We run car parks behind hotels and offices on tight town plots, where surface parking no longer fits.
We want an automated parking tower: the driver leaves the car at a door, and the machine stores it and brings it back.

1. It handles 18 cars automatically, each reachable without moving another.
2. The foundation fits a plot of 8.5 by 9.5 m. Shelter over the entrance may reach 2 m further. Nothing stands more than 24 m above the yard.
3. Cars are up to 5,300 mm long, 1,900 wide and 1,550 high, and weigh up to 2,350 kg. Front overhangs are 900 to 1,100 mm. At least three places take cars 2,050 mm high.
4. Drivers enter and leave forwards, since the yard is too narrow to turn in. Any car stands at the open door, nose out, within 150 s of the call.
5. The site gives 400 V three-phase, fused at 100 A. The running load is at most 36 kW.
6. It works outdoors in rain and wind. Electrical equipment is to IP54.
7. Many plots are filled ground: tower and foundation together weigh at most 130 t without cars.
8. No loss of power and no failure in the lifting gear may drop a car or let one roll. EN 14010 applies.
9. We expect 40 towers a year, and aim at 280,000 euros each ex works, without the groundwork.
10. The builder is a structural steel fabricator with a small machine shop. Its saw takes stock up to 6 m long but no H-sections, and its lathe swings 360 mm.

# The design

**What the brief fixes**

A car of 2,350 kg puts 587 kg, or 5.8 kN, on each wheel if evenly spread. Eighteen of them add 42 t to the frame.

**Stacking 18 cars under 24 m**

1. *One lift shaft with a bay on each side, nine decks high.* Bays on one side only would need 18 decks: at a pitch of 1,760 mm that is 31.7 m. The column grid is 6,400 by 2,600 mm, three bays deep, on a plinth of 7,440 by 8,600.

2. *Two tall decks, seven low ones.* The pitch is 2,290 above decks 1 and 2, giving four tall places, then 1,760 and 1,850 in turn. A pitch of 2,290 throughout would put the roof at 24.2 m. As drawn it is at 21.24 m. The 1,850 pitches lie under decks with horizontal brace rods.

**Handing over the car**

3. *Combs instead of pallets.* A pallet rolls from the lift onto the deck, so both must stay level while the load leaves the ropes. With 23 kN on twelve 8 mm ropes, each about 20 m long at the lowest deck and 1,750 kN stiff, the lift would rise 1.9 x 20,000 / 1,750 = 22 mm, so at least the lower decks would need locking bolts. Here an empty carrier rolls into the shaft on fixed rails, and the lift sinks through it, leaving the car behind. Rope stretch then does no harm.

4. *Finger pitch 135, fingers 50 in diameter.* Meshed fingers clear each other by 17.5 a side. A carrier finger under one wheel, 420 from its beam, sees 5,763 x 420 / 12,270 = 197 MPa, so fingers are S355, which yields at 335 in this thickness; uneven axle loads and fatigue at the weld have still to be worked out. Lift fingers take their load in motion and have ribs underneath. The lift waits 360 above or below a carrier; above it, that leaves about 35 between the lift's beam and the carrier's top.

**Lifting within 36 kW**

5. *A counterweighted rope lift.* Lift and car weigh about 3.7 t. A hydraulic lift without a counterweight needs 3,700 x 9.81 x 2 = 73 kW at 2 m/s, and still 36 kW before losses at half that speed. Against a 2.4 t counterweight the ropes need 1,300 x 9.81 = 12.8 kN, or 25.5 kW. A 30 kW motor through 12.3:1 gives 195 x 12.3 x 0.95 / 0.16 = 14.2 kN at 2 m/s. The next standard motor, 37 kW, would break the limit at full load.

6. *Two half-combs, joined only by ropes.* A beam between them would hit the carrier. All twelve ropes pass over one traction sheave, so the halves move together. Sheaves are 320 at the rope, forty rope diameters, and 332 over the rim; with casting stock, that is near the most that the lathe swings. With a 174 degree wrap, 40 degree V-grooves and friction of 0.1, the sheave holds a tension ratio of e^(0.1 / sin 20 x 3.04) = 2.4. At rest, the empty lift asks for 2.4 / 1.35 = 1.8; an emergency stop asks for more, and above about 1.5 m/s² the ropes slip. The brake's 400 x 12.3 / 0.16 = 31 kN, less 10 kN of surplus counterweight, stops the empty lift harder than that. The brake must be set lower or eased in, yet still hold a full load, and the stop has to be tested.

7. *Four magnet-held safety gears of 15 kN.* Together they hold 60 kN against 36 kN of lift and car. A monitor on each half drops all four on overspeed or when the halves differ by 50 mm.

**Eighteen carriers at a price**

8. *One gearmotor per carrier.* Two motors would save the line shafts but add 18 gearmotors and starters, and the price decides against that. One 200 W unit drives two 30 mm shafts by chain: 75 N m on 120 mm wheels gives 1,250 N. At 20 rpm a carrier crosses 2,600 mm in 21 s. Half that speed would add 42 s and miss the call time.

9. *Rails with gaps.* The lift's beams pass through gaps of 160. Idle wheels stand 220 from the driven ones, so one of each pair always has rail under it. The idle wheels sit 0.5 higher, which keeps the weight on the driven wheels.

10. *Conductor rails instead of drag chains.* A chain to a carrier in the shaft would lie in the lift's path. A spring-shot bolt and the motor brake hold each carrier at home without power.

**Leaving forwards**

11. *A turntable in the pit.* It rises 175, which lifts the car about 150 off the lift and puts the turntable's beams 30 above the lift's, then turns 180 degrees. Turning happens on the way out, since the combs suit only one direction of car.

**Frame and door**

12. *Columns welded from flats.* The saw takes no H-sections. Webs and flanges stay under 6 m and make a 300 by 200 H of 7,560 mm². The mean load is 88.3 t x 9.81 / 8 = 108 kN, or 14 MPa, so wind and stiffness govern. Storm load along the cars is estimated at 40 kN on each end face, and puts 40,000 / 0.85 / 314 = 150 MPa on 20 mm rods that yield at 225. Load factors and pretension have to be added to that sum; the turnbuckles have to be tested for it.

13. *Open sides, sheet roof, drip trays.* This keeps mass and wind load down.

14. *One lifting door leaf on rack and pinion.* The pinion's thrust keeps it on the rear guide. The front shoes have 8 mm more room, so the welded guides may stray.

**Making, at 40 towers a year**

- Frames, combs, door and canopy: S235 and S355, sawn or laser-cut, drilled, welded and painted. No part needs a press tool of its own.
- Idle sheaves: ductile iron, sand-cast with 8 degrees of draft, then turned.
- Traction sheave: solid C45, so that its grooves can be hardened.
- Drive wheels: C45, turned; their treads can be hardened. Pinions: C45, hobbed.
- Sheave pins, hoist shaft and line shafts: 42CrMo4.
- Bought: motors, gearboxes, ropes, bearings, slewing ring, screw jack, profiled sheet, switches and controls.

**Cables**

- The cabinet stands in the rear ground bay. A tray up the tower's left side takes hoist cables, power bus and field bus; a box on each deck gathers its switches.
- A flat travelling cable hangs to each lift half.

**Erection and service**

1. Cast the plinth; set buffers and turntable in the pit.
2. Raise the lower columns with their side frames, and lower in the lift halves before the upper columns close the guides.
3. Raise the upper columns; bolt splices; weld guide bars and grind them flush.
4. Fit cabinet, entry fittings and counterweight, then decks and trays.
5. Lift carriers in through the end faces, then fit the end braces.
6. Lift on the trusses and head frame; fit the hoist; reeve the ropes.
7. Add roof, door, canopy and cables.

For service, threaded rope sockets level the combs, and turnbuckles tension the end braces.

**Check against the brief**

The model that follows has none of the changes asked for here; all but the inverter's setting hold up its release.

- 18 cars, each reached directly: met.
- Plot: met, 7.44 by 8.60 m; the canopy reaches 1.53 m further. Height: met, 21.24 m.
- Car mass: fingers, hoist and safety gears are sized for 2,350 kg; the hoist's 14.2 kN against 12.8 must still cover losses in sheaves and guides, to be worked out. The carriers' overhung wheel shafts are unproven: the car alone puts 5,763 x 89 / 2,651 = 193 MPa of rotating bending on them. Their fatigue life must be calculated before release, and the whole path is to be tested with overload. The spines sag an estimated 28 mm, with 40 to the tray beams.
- Car size: met for ordinary shapes, with 38 mm over a 1,550 roof. Over the last 180 mm of the longest car, headroom falls to 1.46 m on low decks and 1.99 m on tall ones, so long cars with upright tails miss. Each of the nine levels under a deck must grow by 130 mm: 1.46 + 0.13 = 1.59 m, with the roof at 21.24 + 9 x 0.13 = 22.41 m. The door's leaf and rack must grow as much, since their drive hangs on deck 1.
- Four tall places: met, with that limit. A car of 2,050 has only 47 mm under the beam over the door.
- 150 s: 13 + 21 + 4 + 21 + 13 for the exchange, 38 for the turn, 7 for the door: 117 s, to be tested.
- Leaving forwards: only while both ground side bays are free of cars. A square-cornered longest car would sweep 2,938 mm against 2,870 to the mirror and about 2,830 to the display and, for tall cars, to deck 1's switches. It relies on rounded corners; to be tested. Mirror, display and their screen must move beyond that sweep, with a slimmer, taller counterweight behind them; how far the shaft's head must rise for it has to be checked. The higher deck 1 clears the switches, but their cables must be led higher. Tall cars turn with only 15 mm under deck 1's cables. As drawn, the need is missed: the ends of the turntable's beams sweep over the floor trunking with no clearance, so the trunking must be made lower or set back.
- 36 kW: about 30 kW in steady travel, before losses in sheaves and guides. Peaks at the end of acceleration can pass the limit; to be tested. The inverter must be set so that the whole tower stays within 36 kW, which slows the starts.
- IP54: met for the cabinet, hoist motor and gearmotors. The vented braking resistor misses; conductor rails, collectors, hoist brake, screw jack and safety gears carry no rating. All must be bought to IP54, the resistor a size larger; for rails and collectors, a seal or hood has to be worked out.
- 130 t: met, about 111 t by estimate.
- Holding cars, and EN 14010: to be tested and assessed. Scanners guard the open sides instead of a fence, which is the weak point. A fence with an interlocked gate must close them at ground level, which also keeps cars out of the side bays.
- Wind: with 600 N of rolling drag, 650 N remains, or 60 Pa on the side of a 2,050 mm high car, about 10 m/s. A working wind limit must be set, with a wind gauge that bars starts above it. To work in more wind, the carriers need stronger gearmotors, sized with their chains for the plots' wind; whether wet wheels then still grip must be checked.
- Price: not costed. Single-motor carriers, plain cut and welded parts and bought sheet serve it. Parts and shop hours must be added up against the 280,000 euros before release.
- Saw and lathe: met; the longest sawn piece is 6,000 mm, and the largest turned one 332 mm against 360.

design.py (build123d, millimetres) builds the pieces and their assembly, and ends with product, the parts list, where each made piece names the folder of its shop programs. Part 1 of 5:

FILE: design.py
"""Comb-exchange parking tower: a ground level and nine decks, a bay on each side of one lift shaft."""
import math
from collections import defaultdict

from build123d import *


# Sections are (wide, high, wall), plates (wide, high, thick). Heights count from the yard, and on a deck from the underside of its rails.
# ---- Site and grid
GRID_X, BAY = 3200, 2600
LINES = [(k - 1.5) * BAY for k in range(4)]
SHAFT_Y, FACE_Y = LINES[2], LINES[3]
FLOOR, KERB, KERB_W = 250, 520, 150
PLINTH_X, PLINTH_Y = 3720, 4300
PIT, PIT_X, PIT_Y, PIT_SLAB = -600, 3500, 1560, 200
YARD = Vector(0, 0, PIT_SLAB - PIT)  # the pit is sunk into the ground: z = 0 is its underside
LEDGE_Y, GULLY = 1020, (110, 300)  # the road rises to the floor at the door
LEDGE_SLOTS, LEDGE_DUCT = ((64, -60), (24, -200)), (1200, 1400)  # slots, wide and floor, for a lift finger and for its rib
BEAM_Z = (2420, 4710, 7000, 8760, 10610, 12370, 14220, 15980, 17830)
DECK_Z = [z + 52 for z in BEAM_Z]
DECKS = range(len(BEAM_Z))
EAVES_Z = 20030
PAYLOAD_KG = 2350

# ---- Columns: H 300 x 200, welded from flats under 6 m long
COL_D, COL_W, FLANGE_T, WEB_T = 300, 200, 12, 10
WEB_W = COL_D - 2 * FLANGE_T
COL_IN, COL_OUT = GRID_X - COL_D / 2, GRID_X + COL_D / 2
BASE, BASE_HOLES = (500, 400, 25), (400, 280)
CAP, CAP_HOLES = (340, 240, 20), (200, 170)
SPLICE_Z, COL_TOP = 10970, 20140
TIERS = {"Corner": (FLOOR + BASE[2], 5300), "Shaft": (PIT + BASE[2], 5300), "Lower": (5300, SPLICE_Z), "Upper": (SPLICE_Z, 15555), "Top": (15555, COL_TOP)}
WEB_COVER, WEB_BACK, FLANGE_COVER = (200, 320, 10), (200, 320, 20), (180, 320, 12)
WEB_SPLICE = [(x, z) for x in (-50, 50) for z in (-115, -45, 45, 115)]
FLANGE_SPLICE = [(y, z) for y in (-55, 55) for z in (-80, 80)]
STIFFENER = (WEB_W, (COL_W - WEB_T) / 2, 10)
GUIDE_BAR = (70, 30)

# ---- Braces
PANELS = ((660, 4350), (4900, 8400), (8950, 12010), (12560, 15620), (16170, 19980))
PANEL_KIND = ("foot", "low", "middle", "middle", "head")
RISE = {kind: top - foot for kind, (foot, top) in zip(PANEL_KIND, PANELS)}
BRACE_D, BRACE_X, BRACE_Y = 20, 3000, FACE_Y + 67.5
SHORT_ROD, TURNBUCKLE_L, ROD_LAP = 2200, 440, 30
LONG_ROD = {kind: round(math.hypot(2 * BRACE_X, rise)) + 2 * ROD_LAP - SHORT_ROD - TURNBUCKLE_L for kind, rise in RISE.items()}
GUSSET = (95, 100, 15)
TIE_D, FOOT_TIE, SIDE_RUN = 16, (16, 40), BAY - 90
DECK_ROD_END, DECK_GUSSET, BRACED_DECKS = (2770, 975), (110, 120, 8), (4, 6, 8)

# ---- Side frames, rails and trays
SIDE_BEAM, SIDE_X, SIDE_Z = (100, 150, 8), 3270, -50
SIDE_PLATE, SIDE_BOLT_Z = (110, 300, 12), 115
SIDE_L = BAY - WEB_T - 2 * SIDE_PLATE[2]
BRACKET, BRACKET_Y, BRACKET_TIP = (80, 100, 6), 1060, 2700
BRACKET_L = SIDE_X - SIDE_BEAM[0] / 2 - BRACKET_TIP
RAIL, RAIL_X, RAIL_GAP = (60, 120, 6), 2850, 160
RAIL_IN = RAIL_X - RAIL[0] / 2
DECK_BEAM, DECK_BEAM_L, DECK_BEAM_Y = (120, 60, 6), 6000, FACE_Y + 40  # the fin plates fill the last 50 at each end
FIN, FIN_BOLTS = (190, 100, 20), (2900, 2960)
TRAY_BEAM, TRAY_BEAM_L = (80, 60, 8), 5500  # 40 under the spines, which sag 28 with the heaviest car
TRAY_L, TRAY_Y, TRAY_SCREW_Y = 2420, 2722, 1182
TRAY_RIBS, ROOF_RIBS, CANOPY_RIBS = (5, 218), (8, 125), (7, 125)  # troughs, pitch
TRAY_X = [k * TRAY_RIBS[0] * TRAY_RIBS[1] for k in range(-2, 3)]
SHEET_T, SHEET_R, RIB_H, RIB_TOP, RIB_ANGLE, LIP, HOOK, SHEET_HOLE = 1, 2, 25, 20, 60, 22, (6, 10), 10
CONDUCTOR, CONDUCTOR_Z, POLES_Z = (15, 58, 2420), 71, (-21, -7, 7, 21)  # earth lowest, then three phases
CONDUCTOR_FOOT, CONDUCTOR_SCREW, FUNNEL = (4, 28), (900, -44), (60, 8, 12)  # funnel: long, sunk, wide at its mouth
STOP_PLATE, STOP_Z, BUMPER = (50, 70, 12), 60, (40, 30)
SWITCH_PLATE, SWITCH_HOLE, SENSOR_L, SENSE_GAP, LOCK_NUT = (95, 50, 8), 27, 80, 4, (17, 4)
LATCH_D, LATCH_PLAY, LATCH_NOSE, LATCH_REACH, LATCH_STROKE, LATCH_L, LATCH_EAR = 20, 8, 4, 95, 20, 110, 38

# ---- Combs
PITCH, FINGER_TOP = 135, 165
FINGER_D, FINGER_IN, FINGER_OUT, CHOCK_RISE = 50, 345, 995, 30
FINGER_Z = FINGER_TOP - FINGER_D / 2
FRONT_AXLE = -12 * PITCH
CARRIER_FINGERS = [(FRONT_AXLE + k * PITCH, FINGER_Z + CHOCK_RISE * (abs(k) > 1)) for k in (-1.5, -0.5, 0.5, 1.5)] + [((k + 0.5) * PITCH, FINGER_Z) for k in range(4, 14)]

# ---- Carrier
SPINE, SPINE_Y, AXLE_Z, AXLE_Y, IDLER_Y = (80, 160, 5), 390, 180, 285, 505
IDLER_RISE = 0.5  # the idlers leave the weight to the driven wheels, and carry while one of those is over a gap
SPINE_IN = SPINE_Y - SPINE[0] / 2
TRUCK, TRUCK_X = (1120, 160, 20), 2780  # TRUCK_X: its inner face
TAB_Y, TAB_Z, BRAKING = (480, 560), 40, 10  # the left tab trips a switch so far before each end
STOP_TAB_Y, TAIL_H = (1010, 1090), 80  # the right tab trails, so that its bumper in the shaft stands beside the widest car
LATCH_Y = STOP_TAB_Y[0] - LATCH_PLAY - LATCH_D / 2
SWITCH_Y = (TAB_Y[0] + BRAKING, TAB_Y[1] - BRAKING)  # in the shaft, at home
TIE, TIE_X = (2 * SPINE_IN, 140, 8), (FRONT_AXLE, 810, 1485)
BUSH_TIE, BUSH_X = (*TIE[:2], 12), (-2200, 0, 2200)  # the outer bushes take the moment of the overhung wheels
MOTOR_PLATE, MOTOR_X, MOTOR_CABLE = (2 * SPINE_IN, 140, 10), -2650, (130, -55)
SHAFT_D, SHAFT_L, BUSH_D, BUSH_FLANGE = 30, 5776, 38, (46, 4)
WHEEL_D, WHEEL_X, WHEEL_FLANGE, WHEEL_W, WHEEL_HUB = 120, 2803, (150, 10), 62, (55, 23)
WHEEL_ROOT, WHEEL_PIN_Z, PIN_D = 3, WHEEL_W + 11, 8
GUIDE_PLAY, GUIDE_FLANGE, GUIDE_LEAD = 1.5, (160, 9.5), (7, 5)  # the idlers on the right have two flanges, whose cones find a rail that is 6 out of line; all other flanges stand 7 clear
GUIDE_W = RAIL[0] + 2 * (GUIDE_PLAY + GUIDE_FLANGE[1])
BEARING_BOLT_Z = 58.5  # UCFL206
SPROCKET_TEETH, SPROCKET_R, CHAIN_Z = 19, 41, (30, 62)  # 08B; the chains lie so far from the gearmotor's face
HUB_Z = sum(CHAIN_Z) / 2
MOTOR_SHAFT, MOTOR_KEY, MOTOR_PILOT, MOTOR_PCD = (22, 66), (6, 13.5), 80, 110  # key DIN 6885 6 x 6
COLLECTOR_SCREWS, COLLECTOR_SHOE = [(y, 125) for y in (-35, 35)], (160, 210)

# ---- Lift: heights as it stands at the entry
EXCHANGE, RUN_BY, LIMIT_BY = 360, 50, 30  # it waits so far over or under a carrier; beyond its work come the final limit and then the buffer
LIFT_TOP = DECK_Z[-1] + FINGER_TOP - FLOOR + EXCHANGE
LIFT_RANGE, FINAL_LIMITS = (-RUN_BY, LIFT_TOP + RUN_BY), (-LIMIT_BY, LIFT_TOP + LIMIT_BY)  # with a buffer pressed home, what rises still has 240 of guide
LIFT_BEAM, LIFT_BEAM_Z, POST_X = (120, 250, 8), 145, 2950
LIFT_BEAM_TOP, BEAM_CABLE_X = LIFT_BEAM_Z + LIFT_BEAM[1] / 2, 2898
LIFT_FINGER_D, LIFT_FINGER_TIP, TROUGH = 50, 480, 25
LIFT_FINGER_L = SHAFT_Y + LIFT_BEAM[0] / 2 + 5 - LIFT_FINGER_TIP
LIFT_FINGERS = [(k * PITCH, FLOOR - LIFT_FINGER_D / 2 - TROUGH * (k * PITCH == FRONT_AXLE)) for k in (*range(-14, -9), *range(4, 15))]
FINGER_RIB, FINGER_RIB_TIP = (540, 140, 10), 15  # it reaches under the tyre, so that one finger bears a whole wheel
POST_W, POST_T, POST_Z = 170, 25, (-90, 1500)
POST_RIB, RIB_CAP, RIB_TOP_Z = (40, 80, 4), (40, 90, 20), 1000
ROLLER_D, ROLLER_Z, ROLLER_STUD, ROLLER_NUT_H = 62, (-25, 1440), (24, 50, 1.5), 12  # KR62: the stud's diameter, length and pitch
ROLLER_Y, ROLLER_GAP = (GUIDE_BAR[1] + ROLLER_D) / 2 - 0.02, 1.5
# The comb leans on its lower inner and upper outer rollers; the other two stand clear. Outward, height, loaded:
ROLLERS = [(e * (ROLLER_Y + ROLLER_GAP * (e != lean)), z, e == lean) for z, lean in zip(ROLLER_Z, (-1, 1)) for e in (-1, 1)]
GEAR_Z, GEAR_BOLTS = 700, [(-60, 0), (60, 0)]
EAR_Y, EAR_Z, MONITOR_Z, SLACK_Z = -65, 50, 510, 1300  # the units on a post hang by two ears on its inner edge
MONITOR, TAPE_AT, TAPE_Z, LOOP = ((2925, 3020), (-165, -85), 160), (3000, 1175), (-400, 20100), (2940, 3200, 1145)  # loop: its two legs in x, and its plane
TAPE_ANCHOR, TAPE_EYE = (70, 110, 8), (-15, -35)
VANE, VANE_X, LEVEL_SWITCH_Z = (85, 100, 6), -2972, 60
ROPE_D, ROPES, ROPE_X = 8, 3, POST_X - POST_RIB[0] / 2  # ropes at each corner
SOCKET_PITCH, SOCKET_H, SPRUNG_SOCKET_H, SOCKET_ROD = 26, 200, 320, 50
BUFFER_H, BUFFER_STROKE, BUFFER_FOOT, BUFFER_BOLT_X, LIFT_BUFFER_X = 510, 175, (190, 120, 12), 72, 2780

# ---- Counterweight: heights from its underside
CW_X, CW_Z, CW_H = -3050, 18130, 1100
CW_BEAM, CW_SIDE, CW_Y = (200, 120, 8), (200, 20), 920
FILLER, FILLERS, CW_ROD_Y, CW_ROD_L = (200, 50, 1830), 15, 650, 930
HITCH, HITCH_PITCH = (160, 300, 25), 30
HITCHES = [(x * HITCH_PITCH / 2, (k + 0.5) * HITCH_PITCH) for k in range(ROPES) for x in (-1, 1)]  # of one half-comb, from the middle outward
CW_GUIDE, CW_GUIDE_L, CW_GUIDE_FOOT_Y, SHOE_Z = (50, 50, 6), 5170, 990, (100, 1000)
CW_BUFFER_Y = 500
GUARD, GUARD_Z = (SHAFT_Y - WEB_T / 2, 1990, 2), 1265  # it shuts the weight's lane off from the yard

# ---- Head of the shaft
TOP_BEAM, TOP_Z, ROOF_POST, ROOF_POST_X = (100, 200, 5), COL_TOP + 2 * CAP[2], (100, 100, 4), 3235
TOP_BEAM_L = ROOF_POST_X - ROOF_POST[0] / 2
ROOF_RIB, ROOF_RIB_TIP, ROOF_RIB_PITCH = (60, 180, 10), 15, 50
HEAD_Z = TOP_Z + TOP_BEAM[1]
CROSS_X, STAY_X, STRUT, STRUT_X = -2850, 100, (200, 300, 6), (-2850, 480)  # the stays lie on the top beams, clear of a car's roof
STAY_L = SHAFT_Y + (TOP_BEAM[0] - STRUT[0]) / 2
SHEAVE_R, SHEAVE_RIM, GROOVE_R, GROOVE_PITCH = 160, 166, 4.3, 14  # the largest sheave that the lathe swings
SHEAVE_W, WIDE_SHEAVE_W, CHEEK_GAP, CHEEK_T, HOIST_CHEEK_T = 60, 186, 68, 15, 25
V_ANGLE, V_ROOT, SHEAVE_DRAFT, SHEAVE_WEB, SHEAVE_WEB_T = 40, 2.5, 8, (68, 128), 46
KEEPER_D, KEEPER_R = 20, SHEAVE_RIM + 13  # 3 from the rim: a slack rope can't leave its groove
BALL_BORE, BALL_OD, BALL_W, BALL_SHOULDER, BALL_Z = 40, 80, 30.2, 72, 70  # 3208
BALL_SEAT = BALL_OD - 0.03  # N7: the outer ring turns with the load
PIN_HEAD_D, PIN_THREAD_D, PIN_TAIL = 50, 24, 28
ROPE_Z = HEAD_Z + STRUT[1] + CHEEK_T + CHEEK_GAP / 2
SHEAVE_Z = ROPE_Z - SHEAVE_R
DIVERTER = {-1: (-150, SHEAVE_R + 1.5 * ROPES * GROOVE_PITCH), 1: (250, SHEAVE_R + 0.5 * ROPES * GROOVE_PITCH)}
DIVERTER_PLATE, DIVERTER_X, DIVERTER_BLOCK, BLOCK_Y = (760, 820), 50, (120, 30), 360
TRACTION_X, DEFLECTOR_X, DEFLECTOR_Z = -3290, CW_X - SHEAVE_R, SHEAVE_Z - 330  # the ropes wrap the traction sheave by 174 degrees
HOIST_CHEEK_Y = STRUT[0] / 2 + HOIST_CHEEK_T
HOIST_D, HOIST_COLLAR, HOIST_RING_W, HOIST_BOLT_PITCH = 80, 100, 83, 165  # UCF216
HOIST_BORE = HOIST_D + 0.02  # H7 on a bar ground to h6
GEARBOX_Y, HOLLOW_Y = (225, 465), (HOIST_CHEEK_Y + HOIST_RING_W, 470)
HOIST_SPAN, END_PLATE_T = (2 - HOLLOW_Y[0], HOLLOW_Y[1] - 2), 12  # 2 short at each end, so that the end plates clamp all that sits on the shaft
HOIST_KEY, KEY_L, KEY_Y = (22, 14, 9), 180, (0, 325)  # DIN 6885: wide, high, sunk; in the sheave and in the gearbox
MOTOR_AT, TORQUE_PIN = (25, sum(GEARBOX_Y) / 2, -457), (-100, -345)  # on the gearbox, whose x is up and whose z points away from the motor
TORQUE_ARM = (90, 320, 20)
HOIST_MOTOR_L, BRAKE_L, HOIST_RATIO = 560, 130, 12.3

# ---- Roof: in its own sloping frame, from the middle of the rafters
ROOF_Z, ROOF_SLOPE = 20945, 3
RAFTER, RAFTER_L = (80, 80, 6), 3385
PURLIN, PURLIN_L, PURLIN_X = (50, 50, 3), 4000, [1120 * k for k in range(-3, 4)]
ROOF_SHEET_X, ROOF_SCREW_Y = (-3430, 3470), [k * ROOF_RIBS[1] for k in (-2.5, 2.5)]
ROOF_COVER = ROOF_RIBS[0] * ROOF_RIBS[1]
GUTTER_W, GUTTER_IN, GUTTER_OUT, GUTTER_T, GUTTER_L, GUTTER_Z = 150, 110, 210, 2, 2010, -22
PIPE, PIPE_X, PIPE_L, PIPE_FOOT = (110, 3), -3468, 5090, 360
SPIGOT = (100, 2, 90)

# ---- Turntable
RAISE = 175
TURN_FINGER_Z = FLOOR - TROUGH - FINGER_D / 2
TURN_FINGERS = [s * (k + 0.5) * PITCH for s in (-1, 1) for k in range(4, 14)]
TURN_SPINE, TURN_L, TURN_Z = (80, 120, 6), 3760, 185
TURN_TIE, TURN_TIE_X, TURN_DECK = (60, 100, 6), (540, 1080, 1620), (1878, 690, 6)
DECK_SCREWS = [(x, y) for x in TURN_TIE_X[::2] for y in (-250, 250)]
TURN_PLATE, TABLE, TURN_BASE, TURN_BASE_HOLES = (900, 860, 25), (1200, 900, 25), (1200, 900, 20), (600, 760)
RING_TOP = TURN_Z - TURN_SPINE[1] / 2 - TURN_PLATE[2]
RING_H, RING_STEP, RING_SPLIT, RING_BORE, RING_PCD = 46, 10, 500, 400, (445, 560)
TABLE_TOP = RING_TOP - RING_H - RING_STEP
TABLE_Z = TABLE_TOP - TABLE[2]
TURN_MODULE, RING_TEETH, TURN_PINION_TEETH, TURN_PINION_W, BACKLASH = 6, 108, 18, 40, 0.3
TURN_PINION_X = TURN_MODULE * (RING_TEETH + TURN_PINION_TEETH) / 2
TURN_SHAFT, TURN_KEY, TURN_PILOT, TURN_PCD = 35, (10, 20.5), 110, 165
TURN_HUB, TURN_SCREW_Z = (65, 16), -5
RAISE_POSTS = [(x, y) for x in (-480, 480) for y in (-340, 340)]
RAISE_POST, SLEEVE, RAISE_BUSH = (70, 740), (100, 76, 480), (85, 100)
BUSH_Z = (0, SLEEVE[2] - RAISE_BUSH[1])
RAISE_FLANGE, RAISE_FLANGE_HOLES = (160, 160, 25), (120, 120)
RAM_PCD, JACK_HOLES, TURN_STOP_Y, TURN_LUG = 120, (200, 200), 395, (70, 50, 20)
TURN_SWITCH_Z = RING_TOP - TURN_LUG[1] - SENSE_GAP
WALKWAY, WALKWAY_BED, WALKWAY_Y, WALKWAY_HOLES = (970, 720, 6), 980, 840, (860, 600)
APRON_X = (1960, 2920)

# ---- Door, canopy and entry fittings
DOOR_TUBE, DOOR_STILE, DOOR_H, DOOR_Y, DOOR_TRAVEL = (40, 40, 2), (40, 40, 3), 2400, 1262, 2200
DOOR_GUIDE, DOOR_GUIDE_Y, DOOR_SHOE_Z, SHOE_PLAY = (60, 50, 5), 1280, 1050, (0.75, 0.5)  # play: at each flank of a shoe, and at its back
DOOR_FLOAT = 8  # the pinion's thrust keeps the leaf on the rear guide; the front shoes have so much more room for the guides to stray
DOOR_W, DOOR_MID = 2 * DOOR_Y - DOOR_FLOAT, DOOR_FLOAT / 2
DOOR_X = COL_OUT + DOOR_GUIDE[0] / 2
DOOR_IN = DOOR_X - DOOR_TUBE[0] / 2
DOOR_SKIN = (DOOR_W / 2 - DOOR_STILE[1] - 2, DOOR_H, 1)
DOOR_MODULE, DOOR_TEETH, RACK_W, RACK_H, DOOR_PINION_Z, DOOR_MOTOR_X = 4, 25, 25, 40, 2590, 3291
RACK_Y = DOOR_MODULE - RACK_H / 2  # its pitch line
DOOR_PINION_Y, DOOR_PINION_W, DOOR_HUB = RACK_Y - DOOR_MODULE * DOOR_TEETH / 2, 23, (50, 22)
DOOR_PLATE, DOOR_FLAG, DOOR_LUG = (640, 170, 10), (50, 150, 12), (30, 32, 8)
DOOR_SWITCHES = ((-200, 2520), (-270, 2585))  # shut and open
DOOR_SWITCH_X, DOOR_SWITCH_LEAD = DOOR_IN - DOOR_FLAG[2] - SENSE_GAP, 20
ARRESTER, ARRESTER_Y, ARRESTER_BOLT_Y = (160, 50), 200, 50
CANOPY_Z, CANOPY_SLOPE, CANOPY_Y = 3330, 6, 1320
CANOPY_ARM, CANOPY_L, CANOPY_PURLIN_X, CANOPY_SHEET_X = (60, 120, 4), 1900, (400, 1650), (150, 1900)
CANOPY_TIE_Z, CANOPY_TIE_X, CANOPY_SCREW_Y = 5050, 1800, [k * CANOPY_RIBS[1] for k in (-2, 2)]
POST, FOOT, FOOT_HOLE_Y, CANOPY_POST_X, LINK_Z = (60, 60, 6), (110, 200, 10), 70, 3660, 1550
POST_FOOT_Z = FLOOR + FOOT[2]
DOOR_BEAMS_Z, PANEL_Z, PANEL_SCREW_Z = (800, FLOOR + 1560, FLOOR + 2060), 1400, 190  # entrance; cars of 1550 and of 2050
CURTAIN, CURTAIN_Y, CURTAIN_SCREW_Z, TAPE = (30, 30, 1760), 85, (330, 2130), (100, 200, 0.5)
SENSOR_POSTS, SENSOR_POST_Y, SENSOR_POST_L, LENGTH_BEAM_Z = (-2750, 2790), 1640, 700, 850
SCANNER, SCANNER_Z, SCANNER_EAR = (110, 100, 130), 480, 80
SCREEN_X, SCREEN_Y, SCREEN_POST_L, SCREEN_BEAMS_Z = -2860, 1050, 1940, (520, 630)
SCREEN, SCREEN_Z = (2160, 1450, 2), 1425
MIRROR, MIRROR_Z, DISPLAY, DISPLAY_Z = (1000, 700, 20), 1300, (600, 200, 60), 1950

# ---- Electrics
RISER, RISER_Y, RISER_L, RISER_Z = (150, 50, 2), 800, 4850, 300
BOX, BOX_Y, BOX_EAR = (160, 140, 90), 550, 95
CABINET, CABINET_AT, CABINET_ANCHORS = (1200, 400, 1800), (-1900, 3550, FLOOR), (1000, 120)
MOUNT, MOUNT_Y, MOUNT_HOLES = (1100, 1600, 3), 170, (1040, 1540)
UNIT_Z = 900
UNITS = {"Inverter": (-400, 260, 550, 260), "Contactor set": (-155, 180, 130, 120), "Isolator": (15, 110, 170, 110), "Power supply": (140, 90, 130, 125), "PLC": (310, 200, 110, 100), "Safety relay": (465, 60, 110, 115)}  # x, wide, high, deep
KNOB_D, KNOB_AT = 64, (UNITS["Isolator"][0], UNIT_Z + 95)
BOARD, BOARD_AT, BOARD_HOLES, SPACER_L = (120, 70, 2), (310, 600), (110, 60), 10
TERMINAL_PITCH, SUPPLY_X = 12.5, -40
LANE, AISLE, TRUNKING_H = ((-2945, -2510), 3760), ((-3560, 3700), (1900, 2230)), 50  # the trunking on the floor: from the cabinet, and along the shaft
EARTH_AT, EARTH_LUG = (-480, 300), (STOP_PLATE[0] / 2 - COL_IN, FACE_Y - 60, 400)

SLIP = 0.04  # the play of a hub on a gearmotor's shaft and key
CLEAR = {3: 3.2, 6: 6.6, 8: 9, 12: 13.5, 14: 16, 16: 17.5, 20: 22, 24: 26}
HEX = {6: (10, 4), 8: (13, 5.3), 12: (18, 7.5), 14: (21, 8.8), 16: (24, 10), 20: (30, 12.5), 24: (36, 15)}  # ISO 4017: across flats, high
NUT_H, WASHER = {20: 18, 24: 21.5}, (25, 44, 4)  # ISO 4032; ISO 7089 M24
COARSE = {3: 0.5, 4: 0.7, 6: 1, 8: 1.25, 12: 1.75, 14: 2, 16: 2, 20: 2.5, 24: 3}

# ---- Parked cars: shape, wheelbase, overhang front and rear, height, width, tyre diameter
CARS = {"Crossover": ("tall", 2610, 820, 780, 1540, 1770, 680), "SUV": ("tall", 2640, 800, 820, 1640, 1820, 680), "Small saloon": ("saloon", 2370, 720, 980, 1470, 1680, 600),
        "Saloon": ("saloon", 2670, 920, 930, 1420, 1750, 600), "Hatchback": ("hatch", 2425, 620, 600, 1490, 1680, 600), "Dark hatchback": ("hatch", 2500, 700, 650, 1480, 1700, 600)}
TYRE_W, SILL = 200, 190


# ======== Shared features
ACROSS = {"X": Plane.YZ, "Y": Plane.ZX, "Z": Plane.XY}
CUT = Mode.SUBTRACT
FROM_ZERO = (Align.CENTER, Align.CENTER, Align.MIN)


def sin(angle):
    return math.sin(math.radians(angle))


def cos(angle):
    return math.cos(math.radians(angle))


def tan(angle):
    return math.tan(math.radians(angle))


def corners(wide, high):
    return [(a * wide / 2, b * high / 2) for a in (-1, 1) for b in (-1, 1)]


def ring(diameter, count, x=0):
    return [(x + diameter / 2 * cos(360 * (k + 0.5) / count), diameter / 2 * sin(360 * (k + 0.5) / count)) for k in range(count)]


def block(x, y, z, mode=Mode.ADD):
    """A box between three pairs of coordinates."""
    with Locations((min(x), min(y), min(z))):
        Box(*(abs(b - a) for a, b in (x, y, z)), align=(Align.MIN,) * 3, mode=mode)


def boss(axis, d, span, *centres, mode=Mode.ADD):
    """Cylinders along an axis over a span; a centre gives the two other coordinates."""
    k = "XYZ".index(axis)
    with Locations(*[Pos(*c[:k], min(span), *c[k:]) * ACROSS[axis].location for c in centres or [(0, 0)]]):
        Cylinder(d / 2, abs(span[1] - span[0]), align=FROM_ZERO, mode=mode)


def holes(axis, d, span, *centres):
    boss(axis, d, span, *centres, mode=CUT)


def tube(axis, section, length, *drilled, centred=True, mitre=0):
    """A length of rectangular tube; drilled: the words of holes(); mitre: the slope of an upright's top, rising toward +x."""
    wide, high, wall = section
    w, h = (high, wide) if axis == "Y" else (wide, high)
    with BuildPart() as p:
        with BuildSketch(ACROSS[axis]):
            RectangleRounded(w, h, 2 * wall)
            RectangleRounded(w - 2 * wall, h - 2 * wall, wall, mode=CUT)
        extrude(amount=length / 2 if centred else length + wide * bool(mitre), both=centred)
        if mitre:
            split(bisect_by=Plane((0, 0, length), z_dir=(-sin(mitre), 0, cos(mitre))), keep=Keep.BOTTOM)
        for words in drilled:
            holes(*words)
    return p.part


def open_section(axis, section, length, legs, *drilled):
    """A channel (two legs, the middle of its back on the axis) or an angle (one leg, its heel on the axis)."""
    w, h, wall = section
    align = (Align.CENTER if legs == 2 else Align.MIN, Align.MIN)
    with BuildPart() as p:
        with BuildSketch(ACROSS[axis]):
            Rectangle(w, h, align=align)
            with Locations((wall * (legs == 1), wall)):
                Rectangle(w - legs * wall, h, align=align, mode=CUT)
        extrude(amount=length / 2, both=True)
        for words in drilled:
            holes(*words)
    return p.part


def flat_bar(wide, thick, length, *drilled):
    """An upright flat, wide along x."""
    with BuildPart() as p:
        with BuildSketch():
            Rectangle(wide, thick)
        extrude(amount=length)
        for words in drilled:
            holes(*words)
    return p.part


def round_bar(axis, d, length, *drilled):
    with BuildPart() as p:
        with BuildSketch(ACROSS[axis]):
            Circle(d / 2)
        extrude(amount=length / 2, both=True)
        for words in drilled:
            holes(*words)
    return p.part


def plate(plane, size, *patterns, corner=0):
    """A rectangular plate about a plane; patterns: (diameter, centres)."""
    with BuildPart() as p:
        with BuildSketch(plane) as outline:
            Rectangle(*size[:2])
            if corner:
                fillet(outline.vertices(), corner)
            for d, centres in patterns:
                with Locations(*centres):
                    Circle(d / 2, mode=CUT)
        extrude(amount=size[2] / 2, both=True)
    return p.part


def turned(*outline):
    """The solid of a half section (radius, z) about z."""
    with BuildSketch(Plane.XZ) as half:
        Polygon(*outline, align=None)
    revolve(half.sketch, Axis.Z)


def sleeve(outside, bore, length, edge=0.5):
    with BuildPart() as p:
        a, b = bore / 2, outside / 2
        turned((a + edge, 0), (b - edge, 0), (b, edge), (b, length - edge), (b - edge, length), (a + edge, length), (a, length - edge), (a, edge))
    return p.part


def folded(plane, middle, t, r):
    """The section of a sheet that follows a middle line, bent with inner radius r."""
    points = [Vector(*p) for p in middle]
    ways = [(b - a).normalized() for a, b in zip(points, points[1:])]
    sides, radii = ([], []), {}
    for k, point in enumerate(points):
        a, b = ways[max(k - 1, 0)], ways[min(k, len(ways) - 1)]
        across = Vector(0, 0, 1).cross(a + b) / (1 + a.dot(b)) * t / 2
        for side, s in zip(sides, (1, -1)):
            side.append(point + across * s)
            if 0 < k < len(ways):
                radii.setdefault(r if a.cross(b).Z * s > 0 else r + t, []).append(side[-1])
    with BuildSketch(plane) as section:
        Polygon(*[(v.X, v.Y) for v in sides[1] + sides[0][::-1]], align=None)
        for radius, spots in radii.items():
            fillet([v for v in section.vertices() if any((Vector(v) - s).length < 0.01 for s in spots)], radius)
    return section.sketch


def rib_line(troughs, pitch):
    """The middle line of a ribbed sheet: a lip at one edge, ribs between the troughs, and a hook over the next sheet's lip."""
    half, low, run = troughs * pitch / 2 - SHEET_T, SHEET_T / 2, RIB_H / tan(RIB_ANGLE)
    rib = ((-RIB_TOP / 2 - run, low), (-RIB_TOP / 2, low + RIB_H), (RIB_TOP / 2, low + RIB_H), (RIB_TOP / 2 + run, low))
    return [(-half, LIP), (-half, low), *[((k - troughs / 2) * pitch + y, z) for k in range(1, troughs) for y, z in rib], (half, low),
            (half, LIP + 3), (half + HOOK[0], LIP + 3), (half + HOOK[0], LIP + 3 - HOOK[1])]


def ribbed(ribs, span, screws):
    with BuildPart() as p:
        extrude(folded(Plane.YZ.offset(span[0]), rib_line(*ribs), SHEET_T, SHEET_R), span[1] - span[0], dir=(1, 0, 0))
        holes("Z", SHEET_HOLE, (0, SHEET_T), *screws)
    return p.part


def gear(module, teeth, first=0):
    """Involute teeth of 20 degrees with the root that a hob leaves, the first tooth so many degrees from +x."""
    pitch, nose, sunk = module * teeth / 2, 0.2 * module, 1.05 * module
    base, root, tip = pitch * cos(20), pitch - sunk - nose, pitch + module
    involute = lambda r: math.degrees(math.tan(math.acos(base / r)) - math.acos(base / r))
    half = lambda r: 90 / teeth - math.degrees(BACKLASH / 2 / pitch) + involute(pitch) - involute(r)
    land = math.pi * module / 4 + BACKLASH / 2 - sunk * tan(20) - nose / cos(20)

    def trochoid(run):
        out = 1 + nose / math.hypot(sunk, run)
        x, y = pitch - sunk * out, run * out
        return math.hypot(x, y), 180 / teeth - math.degrees(math.atan2(y, x) - (run - land) / pitch)

    start = max(base, trochoid(sunk / tan(20))[0])
    flank = [(r, half(r)) for r in (start + (tip - start) * (k / 5) ** 1.5 for k in range(6))]
    foot = [trochoid(sunk / tan(20) * (k / 6) ** 1.5) for k in range(6)] + flank[:1]
    at = lambda r, angle: (r * cos(angle), r * sin(angle))
    with BuildLine() as tooth:
        for s in (-1, 1):
            for curve in (foot, flank):
                Spline(*[at(r, s * angle) for r, angle in curve])
        ThreePointArc(at(tip, -half(tip)), at(tip, 0), at(tip, half(tip)))
        ThreePointArc(at(*foot[0]), at(root, 180 / teeth), at(root, 360 / teeth - foot[0][1]))
    edges = tooth.edges()
    return Face(Wire([edge.rotate(Axis.Z, first + 360 * k / teeth) for k in range(teeth) for edge in edges]))


def keyed_bore(d, key, span, mode=CUT):
    """A shaft with its key toward +x, or the room for it; key: wide, top from the axis."""
    boss("Z", d, span, mode=mode)
    block((0, key[1] + 0.3 * (mode == CUT)), (-key[0] / 2, key[0] / 2), span, mode)


# ======== Columns and braces
def within(tier, spots):
    foot, top = TIERS[tier]
    return [(a, z - foot) for a, z in spots if foot < z < top]


def tier_length(tier):
    return TIERS[tier][1] - TIERS[tier][0]


def web(tier):
    bolts = [(SIDE_X - GRID_X, z + SIDE_Z + s * SIDE_BOLT_Z) for z in (*DECK_Z, EAVES_Z) for s in (-1, 1)] + [(x, SPLICE_Z + z) for x, z in WEB_SPLICE]
    return flat_bar(WEB_W, WEB_T, tier_length(tier), ("Y", CLEAR[20], (-WEB_T, WEB_T), *within(tier, bolts)))


def flange(tier):
    tapped = within(tier, [(y, SPLICE_Z + z) for y, z in FLANGE_SPLICE])
    curtain = within(tier, [(s * CURTAIN_Y, z) for s in (-1, 1) for z in CURTAIN_SCREW_Z])
    return flat_bar(FLANGE_T, COL_W, tier_length(tier), *[("X", 12, (-FLANGE_T, FLANGE_T), spot) for spot in tapped],
                    *[("X", 6, (-FLANGE_T, FLANGE_T), spot) for spot in curtain if tier == "Shaft"])


def make_corner_web(): return web("Corner")
def make_shaft_web(): return web("Shaft")
def make_lower_web(): return web("Lower")
def make_upper_web(): return web("Upper")
def make_top_web(): return web("Top")
def make_corner_flange(): return flange("Corner")
def make_shaft_flange(): return flange("Shaft")
def make_lower_flange(): return flange("Lower")
def make_upper_flange(): return flange("Upper")
def make_top_flange(): return flange("Top")
def make_shaft_guide_bar(): return flat_bar(*GUIDE_BAR, tier_length("Shaft"))
def make_lower_guide_bar(): return flat_bar(*GUIDE_BAR, tier_length("Lower"))
def make_upper_guide_bar(): return flat_bar(*GUIDE_BAR, tier_length("Upper"))
def make_base_plate(): return plate(Plane.XY, BASE, (CLEAR[24] + 4, corners(*BASE_HOLES)), corner=10)
def make_cap_plate(): return plate(Plane.XY, CAP, (20, corners(*CAP_HOLES)), corner=10)
def make_truss_foot(): return plate(Plane.XY, CAP, (CLEAR[20], corners(*CAP_HOLES)), corner=10)
def make_web_cover(): return plate(Plane.XZ, WEB_COVER, (CLEAR[20], WEB_SPLICE), corner=10)
def make_web_backing(): return plate(Plane.XZ, WEB_BACK, (20, WEB_SPLICE), corner=10)
def make_flange_cover(): return plate(Plane.YZ, FLANGE_COVER, (CLEAR[12], FLANGE_SPLICE), corner=10)
def make_stiffener(): return plate(Plane.XY, STIFFENER)
def make_fin_plate(): return plate(Plane.XZ, FIN, (16, [(x - COL_IN + FIN[0] / 2, 0) for x in FIN_BOLTS]))
def make_gusset(): return plate(Plane.XZ, GUSSET)
def make_deck_gusset(): return plate(Plane.XY, DECK_GUSSET)


def brace_rod(length): return round_bar("X", BRACE_D, length)
def make_short_brace_rod(): return brace_rod(SHORT_ROD)
def make_foot_brace_rod(): return brace_rod(LONG_ROD["foot"])
def make_low_brace_rod(): return brace_rod(LONG_ROD["low"])
def make_middle_brace_rod(): return brace_rod(LONG_ROD["middle"])
def make_head_brace_rod(): return brace_rod(LONG_ROD["head"])
def side_rod(kind): return round_bar("Y", TIE_D, round(math.hypot(SIDE_RUN, RISE[kind])))
def make_foot_side_tie(): return flat_bar(*FOOT_TIE, round(math.hypot(SIDE_RUN, RISE["foot"])))
def make_low_side_rod(): return side_rod("low")
def make_middle_side_rod(): return side_rod("middle")
def make_head_side_rod(): return side_rod("head")
def make_deck_rod(): return round_bar("X", TIE_D, round(2 * math.hypot(*DECK_ROD_END)))


def make_turnbuckle():
    """With its two weld-on ends, right-hand and left-hand, as set."""
    with BuildPart() as p:
        for s in (-1, 1):
            boss("X", 32, (s * 70, s * 100))
            boss("X", BRACE_D, (s * 35, s * TURNBUCKLE_L / 2))
            block((-85, 85), (-7, 7), (s * 13, s * 22))
    return p.part


# ======== Side frames, deck beams and trays
def make_side_beam(): return tube("Y", SIDE_BEAM, SIDE_L)
def make_riser_side_beam(): return tube("Y", SIDE_BEAM, SIDE_L, ("X", 6, (-SIDE_BEAM[0], 0), (BOX_Y - BOX_EAR, 0), (BOX_Y + BOX_EAR, 0)))
def make_side_plate(): return plate(Plane.XZ, SIDE_PLATE, (CLEAR[20], [(0, -SIDE_BOLT_Z), (0, SIDE_BOLT_Z)]), corner=10)
def make_rail_bracket(): return tube("X", BRACKET, BRACKET_L, centred=False)
def make_feed_rail(): return tube("Y", RAIL, BAY - RAIL_GAP, ("X", 6, (0, RAIL[0]), *[(s * CONDUCTOR_SCREW[0], CONDUCTOR_Z + CONDUCTOR_SCREW[1] - RAIL[1] / 2) for s in (-1, 1)]))
def make_stop_plate(): return plate(Plane.XZ, STOP_PLATE, (12, [(0, 0)]))
def make_switch_plate(): return plate(Plane.XY, SWITCH_PLATE, (12, [(SWITCH_HOLE, 0)]), corner=5)
def make_tray_panel(): return ribbed(TRAY_RIBS, (-TRAY_L / 2, TRAY_L / 2), [(-TRAY_SCREW_Y, 0), (TRAY_SCREW_Y, 0)])
def make_riser_tray(): return open_section("Z", RISER, RISER_L, 2)


def make_rail():
    """One rail suits front and rear bays: it is drilled for a latch at either end of the truck."""
    return tube("Y", RAIL, BAY - RAIL_GAP, ("X", LATCH_D + 0.5, (-RAIL[0], RAIL[0]), (-LATCH_Y, 0), (LATCH_Y, 0)),
                ("X", 6, (0, RAIL[0]), *[(s * LATCH_Y + e * LATCH_EAR, 0) for s in (-1, 1) for e in (-1, 1)]))


def make_home_latch():
    """It sits on the rail's outer face at z = 0; its spring shoots the bolt through the rail."""
    with BuildPart() as p:
        block((-LATCH_EAR - 12, LATCH_EAR + 12), (-25, 25), (-6, 0))
        boss("Z", 50, (-LATCH_L, 0))
        holes("Z", LATCH_D + 0.1, (-30, 0))
        holes("Z", 30.1, (-40 - LATCH_STROKE, -30))
        holes("Z", CLEAR[6], (-6, 0), (-LATCH_EAR, 0), (LATCH_EAR, 0))
    return p.part


def make_latch_bolt():
    with BuildPart() as p:
        turned((0, -40), (15, -40), (15, -30), (LATCH_D / 2, -30), (LATCH_D / 2, LATCH_REACH - LATCH_NOSE), (LATCH_D / 2 - LATCH_NOSE, LATCH_REACH), (0, LATCH_REACH))
    return p.part


def make_deck_beam():
    return open_section("X", DECK_BEAM, DECK_BEAM_L, 2, ("Z", CLEAR[16], (0, DECK_BEAM[2]), *[(s * x, 0) for s in (-1, 1) for x in FIN_BOLTS]),
                        ("Y", 6, (-DECK_BEAM[0], 0), *[(x, DECK_BEAM_Y - TRAY_Y - TRAY_SCREW_Y) for x in TRAY_X]))


def make_tray_beam():
    return open_section("X", TRAY_BEAM, TRAY_BEAM_L, 1, ("Z", 6, (0, TRAY_BEAM[2]), *[(x, TRAY_BEAM[0] / 2) for x in TRAY_X]))


def make_conductor_rail():
    """It is screwed on by a foot below its poles. A funnel at each end lifts the collector's shoes and steers them into the grooves."""
    (thick, high, length), (ramp, sunk, mouth) = CONDUCTOR, FUNNEL
    with BuildPart() as p:
        with BuildSketch(Plane.XY):
            Polygon(*[(x, s * (length / 2 - back)) for s in (-1, 1) for x, back in ((0, 0), (thick - sunk, 0), (thick, ramp))[::-s]], align=None)
        extrude(amount=high / 2, both=True)
        with BuildSketch(Plane.YZ.offset(thick - 3)):
            with Locations(*[(0, z) for z in POLES_Z]):
                Polygon(*[(s * (length / 2 - back), e * w / 2) for e in (-1, 1) for s in (e, -e) for back, w in ((0, mouth), (ramp, 4))[::s * e]], align=None)
        extrude(amount=3, mode=CUT)
        block((0, CONDUCTOR_FOOT[0]), (-length / 2, length / 2), (-high / 2 - CONDUCTOR_FOOT[1], 0))
        holes("X", CLEAR[6], (0, thick), *[(s * CONDUCTOR_SCREW[0], CONDUCTOR_SCREW[1]) for s in (-1, 1)])
    return p.part


def make_bumper():
    d, high = BUMPER
    with BuildPart() as p:
        turned((0, -STOP_PLATE[2]), (6, -STOP_PLATE[2]), (6, 0), (d / 2, 0), (d / 2, 0.8 * high), (0.4 * d, high), (0, high))
    return p.part


def make_pit_buffer():
    """Foot, cylinder, and the plunger at rest with its pad, in one"""
    wide, deep, thick = BUFFER_FOOT
    neck = BUFFER_H - BUFFER_STROKE - 25
    with BuildPart() as p:
        block((-wide / 2, wide / 2), (-deep / 2, deep / 2), (0, thick))
        turned((0, 0), (45, 0), (45, neck), (25, neck), (25, BUFFER_H - 25), (40, BUFFER_H - 25), (40, BUFFER_H), (0, BUFFER_H))
        holes("Z", CLEAR[16], (0, thick), (-BUFFER_BOLT_X, 0), (BUFFER_BOLT_X, 0))
    return p.part


def make_sensor():
    """An M12 x 1 barrel; its face is at the origin."""
    with BuildPart() as p:
        boss("Z", 12, (-SENSOR_L, 0))
    return p.part


def make_reflector():
    with BuildPart() as p:
        boss("Z", 50, (0, 8))
        boss("Z", 12, (-20, 0))
    return p.part


def make_junction_box():
    wide, high, deep = BOX
    with BuildPart() as p:
        block((-deep, 0), (-wide / 2, wide / 2), (-high / 2, high / 2))
        fillet(p.edges().filter_by(Axis.X), 8)
        block((-4, 0), (-BOX_EAR - 12, BOX_EAR + 12), (-15, 15))
        holes("X", CLEAR[6], (-4, 0), (-BOX_EAR, 0), (BOX_EAR, 0))
    return p.part


# ======== Carrier
def make_spine(): return tube("X", SPINE, 2 * TRUCK_X, ("Y", FINGER_D, (-SPINE[0], SPINE[0]), *[(x, z - AXLE_Z) for x, z in CARRIER_FINGERS]))
def make_finger(): return round_bar("Y", FINGER_D, FINGER_OUT - FINGER_IN)
def make_cross_tie(): return plate(Plane.YZ, TIE, (SHAFT_D + 10, [(-AXLE_Y, 0), (AXLE_Y, 0)]))
def make_bush_tie(): return plate(Plane.YZ, BUSH_TIE, (BUSH_D + 0.3, [(-AXLE_Y, 0), (AXLE_Y, 0)]))


def make_motor_plate():
    return plate(Plane.YZ, MOTOR_PLATE, (SHAFT_D + 10, [(-AXLE_Y, 0), (AXLE_Y, 0)]), (MOTOR_PILOT + 0.4, [(0, 0)]), (CLEAR[8], ring(MOTOR_PCD, 4)), (14, [MOTOR_CABLE]))


def truck_plate(tab, *patterns):
    """A tab hangs from its outer end."""
    wide, high, thick = TRUCK
    with BuildPart() as p:
        with BuildSketch(Plane.YZ) as outline:
            Rectangle(wide, high)
            for y, z in ((0, -high / 2), (tab[0], TAB_Z - AXLE_Z)):
                with Locations((y, z)):
                    Rectangle(tab[1] - y, TAIL_H - high / 2 - z, align=(Align.MIN, Align.MIN))
            fillet(outline.vertices(), 5)
            for d, centres in ((SHAFT_D + 10, [(-AXLE_Y, 0), (AXLE_Y, 0)]), (20, [(-IDLER_Y, IDLER_RISE), (IDLER_Y, IDLER_RISE)]), (14, corners(2 * AXLE_Y, 2 * BEARING_BOLT_Z)), *patterns):
                with Locations(*centres):
                    Circle(d / 2, mode=CUT)
        extrude(amount=thick / 2, both=True)
    return p.part


def make_truck_plate(): return truck_plate(TAB_Y, (8, [(y, z - AXLE_Z) for y, z in COLLECTOR_SCREWS]))
def make_tailed_truck_plate(): return truck_plate(STOP_TAB_Y)


def make_line_shaft():
    """Bright bar. It is too long for a keyway to be milled, so the wheels are cross-pinned"""
    return round_bar("X", SHAFT_D, SHAFT_L, ("Z", PIN_D, (-SHAFT_D, SHAFT_D), *[(s * (WHEEL_X + WHEEL_PIN_Z), 0) for s in (-1, 1)]))


def wheel_outline(end):
    """Flange and tread, from the inner face outward."""
    (flange_d, flange_w), tread = WHEEL_FLANGE, WHEEL_D / 2
    return [(flange_d / 2 - 1, 0), (flange_d / 2, 1), (flange_d / 2, flange_w - 2), (flange_d / 2 - 2, flange_w), (tread, flange_w), (tread, end - 2), (tread - 2, end)]


def make_drive_wheel():
    bore, hub, end = SHAFT_D / 2 + 0.02, WHEEL_HUB[0] / 2, WHEEL_W + WHEEL_HUB[1]
    with BuildPart() as p:
        turned((bore + 1, 0), *wheel_outline(WHEEL_W), (hub, WHEEL_W), (hub, end - 1), (hub - 1, end), (bore + 1, end), (bore, end - 1), (bore, 1))
        fillet([e for e in p.edges().filter_by(GeomType.CIRCLE) if (round(e.radius, 1), round(e.arc_center.Z)) in ((WHEEL_D / 2, WHEEL_FLANGE[1]), (hub, WHEEL_W))], WHEEL_ROOT)
        holes("X", PIN_D, (-hub, hub), (0, WHEEL_PIN_Z))
    return p.part


def roller_stud(journal, head, gap, wide, d, length):
    """The fixed part of a stud roller: the threaded stud, a collar, the journal and a sunk head with a hexagon socket."""
    with BuildPart() as p:
        turned((0, -length), (d / 2, -length), (d / 2, 0), (head / 2, 0), (head / 2, gap), (journal / 2, gap), (journal / 2, gap + wide - 6), (head / 2, gap + wide - 6), (head / 2, gap + wide), (0, gap + wide))
        with BuildSketch(Plane.XY.offset(gap + wide)):
            RegularPolygon(7, 6, major_radius=False)
        extrude(amount=-10, mode=CUT)
    return p.part


def roller_bore(journal, head, wide):
    return [(head / 2 + 0.5, wide), (head / 2 + 0.5, wide - 6.1), (journal / 2 + 0.03, wide - 6.1), (journal / 2 + 0.03, 0.1), (head / 2 + 0.5, 0.1), (head / 2 + 0.5, 0)]


def make_idler_stud(): return roller_stud(45, 55, WHEEL_X - TRUCK_X - TRUCK[2], WHEEL_W, 20, TRUCK[2])
def make_guide_stud(): return roller_stud(45, 55, RAIL_X - GUIDE_W / 2 - TRUCK_X - TRUCK[2], GUIDE_W, 20, TRUCK[2])
def make_roller_stud(): return roller_stud(34, 42, 1, 29, *ROLLER_STUD[:2])


def make_idle_wheel():
    with BuildPart() as p:
        turned(*wheel_outline(WHEEL_W), *roller_bore(45, 55, WHEEL_W))
    return p.part


def make_guide_wheel():
    r, wide = GUIDE_FLANGE[0] / 2, GUIDE_FLANGE[1]
    flange = [(r - 1, 0), (r, 1), (r, wide - GUIDE_LEAD[1]), (r - GUIDE_LEAD[0], wide), (WHEEL_D / 2, wide)]
    with BuildPart() as p:
        turned(*flange, *[(r, GUIDE_W - z) for r, z in flange[::-1]], *roller_bore(45, 55, GUIDE_W))
    return p.part


def make_guide_roller():
    with BuildPart() as p:
        turned((ROLLER_D / 2, 0), (ROLLER_D / 2, 29), *roller_bore(34, 42, 29))
    return p.part


def insert_ring(bore, outside, band, wide, mode=Mode.ADD, play=0.0):
    """The inner ring of an insert bearing with its balls as a band, or the room for it."""
    boss("Z", outside + 2 * play, (0, wide), mode=mode)
    boss("Z", band + play, (0.3 * wide - play, 0.6 * wide + play), mode=mode)
    if mode != CUT:
        holes("Z", bore, (0, wide))


def make_shaft_bearing():
    """UCFL206."""
    with BuildPart() as p:
        with BuildSketch():
            SlotCenterToCenter(2 * BEARING_BOLT_Z, 31)
            with Locations((-BEARING_BOLT_Z, 0), (BEARING_BOLT_Z, 0)):
                Circle(CLEAR[14] / 2, mode=CUT)
        extrude(amount=13)
        boss("Z", 80, (0, 31))
        with Locations((0, 0, 2)):
            insert_ring(SHAFT_D, 44, 54, 38, CUT, 0.06)
        holes("Z", 50, (0, 4))
    return p.part


def make_shaft_bearing_ring():
    with BuildPart() as p:
        with Locations((0, 0, 2)):
            insert_ring(SHAFT_D, 44, 54, 38)
    return p.part

def make_shaft_bush():
    with BuildPart() as p:
        bore, (d, thick) = SHAFT_D / 2 + 0.1, BUSH_FLANGE
        turned((bore, thick), (d / 2, thick), (d / 2, 0), (BUSH_D / 2, 0), (BUSH_D / 2, -BUSH_TIE[2]), (bore, -BUSH_TIE[2]))
    return p.part


def gearmotor(flange_d, pcd, bolt, pilot, shaft, gear_l, motor_d, motor_l):
    """A flanged helical gearmotor with brake and fan cowl; the output points up from z = 0."""
    end = -gear_l - motor_l
    with BuildPart() as p:
        turned((0, 3), (pilot / 2, 3), (pilot / 2, 0), (flange_d / 2, 0), (flange_d / 2, -gear_l + 10), (motor_d / 2, -gear_l), (motor_d / 2, end + 90), (motor_d / 2 + 4, end + 90), (motor_d / 2 + 4, end + 12), (motor_d / 2 - 8, end), (0, end))
        block((motor_d / 2 - 10, motor_d / 2 + 55), (-40, 40), (end + 50, end + 130))  # terminal box
        holes("Z", bolt, (-2.5 * bolt, 0), *ring(pcd, 4))
        holes("Z", shaft + 0.1, (-70, 3))
        holes("Z", shaft + 30.1, (-50.1, -19.9))
    return p.part


def gearmotor_shaft(d, key, span):
    with BuildPart() as p:
        boss("Z", d, (-69, 3))
        boss("Z", d - SLIP, (3, span[0]))
        boss("Z", d + 30, (-50, -20))  # its output wheel
        keyed_bore(d - SLIP, (key[0] - SLIP, key[1]), span, Mode.ADD)
    return p.part


def make_gearmotor(): return gearmotor(140, MOTOR_PCD, 8, MOTOR_PILOT, MOTOR_SHAFT[0], 110, 120, 220)
def make_gearmotor_shaft(): return gearmotor_shaft(MOTOR_SHAFT[0], MOTOR_KEY, (24, MOTOR_SHAFT[1]))


def sprocket_rim(z):
    step = 360 / SPROCKET_TEETH
    with BuildSketch(Plane.XY.offset(z)) as rim:
        Polygon(*[(r * cos((k + f) * step), r * sin((k + f) * step)) for k in range(SPROCKET_TEETH) for r, f in ((SPROCKET_R, 0), (34.3, 0.25), (34.3, 0.75))], align=None)  # roller seats
    extrude(rim.sketch, 3.6, both=True)


def make_motor_sprocket():
    with BuildPart() as p:
        boss("Z", 50, CHAIN_Z)
        for z in CHAIN_Z:
            sprocket_rim(z)
        keyed_bore(MOTOR_SHAFT[0], MOTOR_KEY, (0, 100))
        holes("X", 6, (0, 25), (0, HUB_Z))
    return p.part


def make_shaft_sprocket():
    with BuildPart() as p:
        boss("Z", 55, (-10, CHAIN_Z[1] - HUB_Z))
        sprocket_rim(CHAIN_Z[1] - HUB_Z)
        holes("Z", SHAFT_D, (-30, 30))
    return p.part


def make_chain():
    """64 links of 08B, as a band that straddles the teeth"""
    with BuildPart() as p:
        for radius, half, mode in ((SPROCKET_R + 3, 6, Mode.ADD), (SPROCKET_R, 4, CUT), (33, 6, CUT)):
            with BuildSketch(Plane.YZ):
                SlotCenterToCenter(AXLE_Y, 2 * radius)
            extrude(amount=half, both=True, mode=mode)
    return p.part


def make_collector():
    """Two sets of sprung shoes, far enough apart to span the gap and the funnels between two conductor rails; x = 0 is the truck's inner face."""
    reach = TRUCK_X + CONDUCTOR[0] - RAIL_IN
    with BuildPart() as p:
        block((reach + 8, 13), (-COLLECTOR_SHOE[1] - 5, COLLECTOR_SHOE[1] + 5), (44, 98))
        block((0, 13), (-60, 60), (98, 145))
        for s in (-1, 1):
            block((reach, 0), [s * y for y in COLLECTOR_SHOE], (46, 96))
        holes("X", CLEAR[8], (0, 13), *COLLECTOR_SCREWS)
    return p.part


# ======== Lift and counterweight
SOCKETS_Y = [(k - (ROPES - 1) / 2) * SOCKET_PITCH for k in range(ROPES)]
ALL_HITCHES = [(x, s * y) for s in (-1, 1) for x, y in HITCHES]


def make_lift_beam():
    return tube("X", LIFT_BEAM, 2 * POST_X, ("Y", LIFT_FINGER_D, (-LIFT_BEAM[0], LIFT_BEAM[0]), *[(x, z - LIFT_BEAM_Z) for x, z in LIFT_FINGERS]),
                ("Z", 14, (0, LIFT_BEAM[1]), (-BEAM_CABLE_X, 0), (BEAM_CABLE_X, 0)))


def make_lift_finger(): return round_bar("Y", LIFT_FINGER_D, LIFT_FINGER_L)
def make_post_rib(): return tube("Z", POST_RIB, RIB_TOP_Z - RIB_CAP[2] - LIFT_BEAM_TOP, centred=False)
def make_rib_cap(): return plate(Plane.XY, RIB_CAP, (12, [(0, y) for y in SOCKETS_Y]))
def make_vane(): return plate(Plane.YZ, VANE)
def make_tape_anchor(): return plate(Plane.XY, TAPE_ANCHOR, (10, [TAPE_EYE]))


def rib(plane, size, tip):
    """A tapered plate in the corner at the origin; it reaches along the plane's x and y."""
    length, high, thick = size
    with BuildPart() as p:
        with BuildSketch(plane):
            Polygon((0, 0), (length, 0), (length, tip), (0, high), align=None)
        extrude(amount=thick / 2, both=True)
    return p.part


def make_finger_rib():
    """The origin is where the finger's underside meets the beam."""
    return rib(Plane.YZ.rotated((180, 0, 0)), FINGER_RIB, FINGER_RIB_TIP)


def ears(z):
    return [(EAR_Y, z - EAR_Z), (EAR_Y, z + EAR_Z)]


def make_lift_post():
    middle = sum(POST_Z) / 2
    return plate(Plane.YZ, (POST_W, POST_Z[1] - POST_Z[0], POST_T), (ROLLER_STUD[0], [(y, z - middle) for y, z, _ in ROLLERS]),
                 (CLEAR[16], [(y, GEAR_Z + z - middle) for y, z in GEAR_BOLTS]), (6, ears(MONITOR_Z - middle) + ears(SLACK_Z - middle)), corner=10)


def make_slack_rope_switch():
    """Its sprung bail lies behind the three ropes; x = 0 is the post's face."""
    reach = POST_X - ROPE_X - ROPE_D / 2
    with BuildPart() as p:
        block((0, 4), (EAR_Y - 12, EAR_Y + 12), (-EAR_Z - 12, EAR_Z + 12))
        block((0, 32), (EAR_Y - 20, EAR_Y + 20), (-35, 35))
        boss("Y", 12, (EAR_Y, 36), (reach - 6, 0))
        holes("X", CLEAR[6], (0, 4), *ears(0))
    return p.part


def make_position_monitor():
    """The magnetic tape runs through it; x = 0 is the post's face."""
    x, y, high = MONITOR
    with BuildPart() as p:
        block((-4, 0), (y[1] - 10, EAR_Y + 12), (-EAR_Z - 12, EAR_Z + 12))
        block([v - POST_X for v in x], (y[0], y[1] - 2), (-high / 2, high / 2))
        holes("Z", 14, (-high, high), (TAPE_AT[0] - POST_X, TAPE_AT[1] - SHAFT_Y))
        holes("X", CLEAR[6], (-4, 0), *ears(0))
    return p.part


def make_safety_gear():
    """It straddles the guide bar; the lining in the floor of its slot is sprung by 5, and also guides the post lengthwise."""
    floor = COL_IN - GUIDE_BAR[0] - POST_X - POST_T - 0.5
    with BuildPart() as p:
        block((0, 50), (-75, 75), (-90, 90))
        block((floor, 50), (-18, 18), (-90, 90), CUT)
        holes("X", 16, (0, 30), *GEAR_BOLTS)
    return p.part
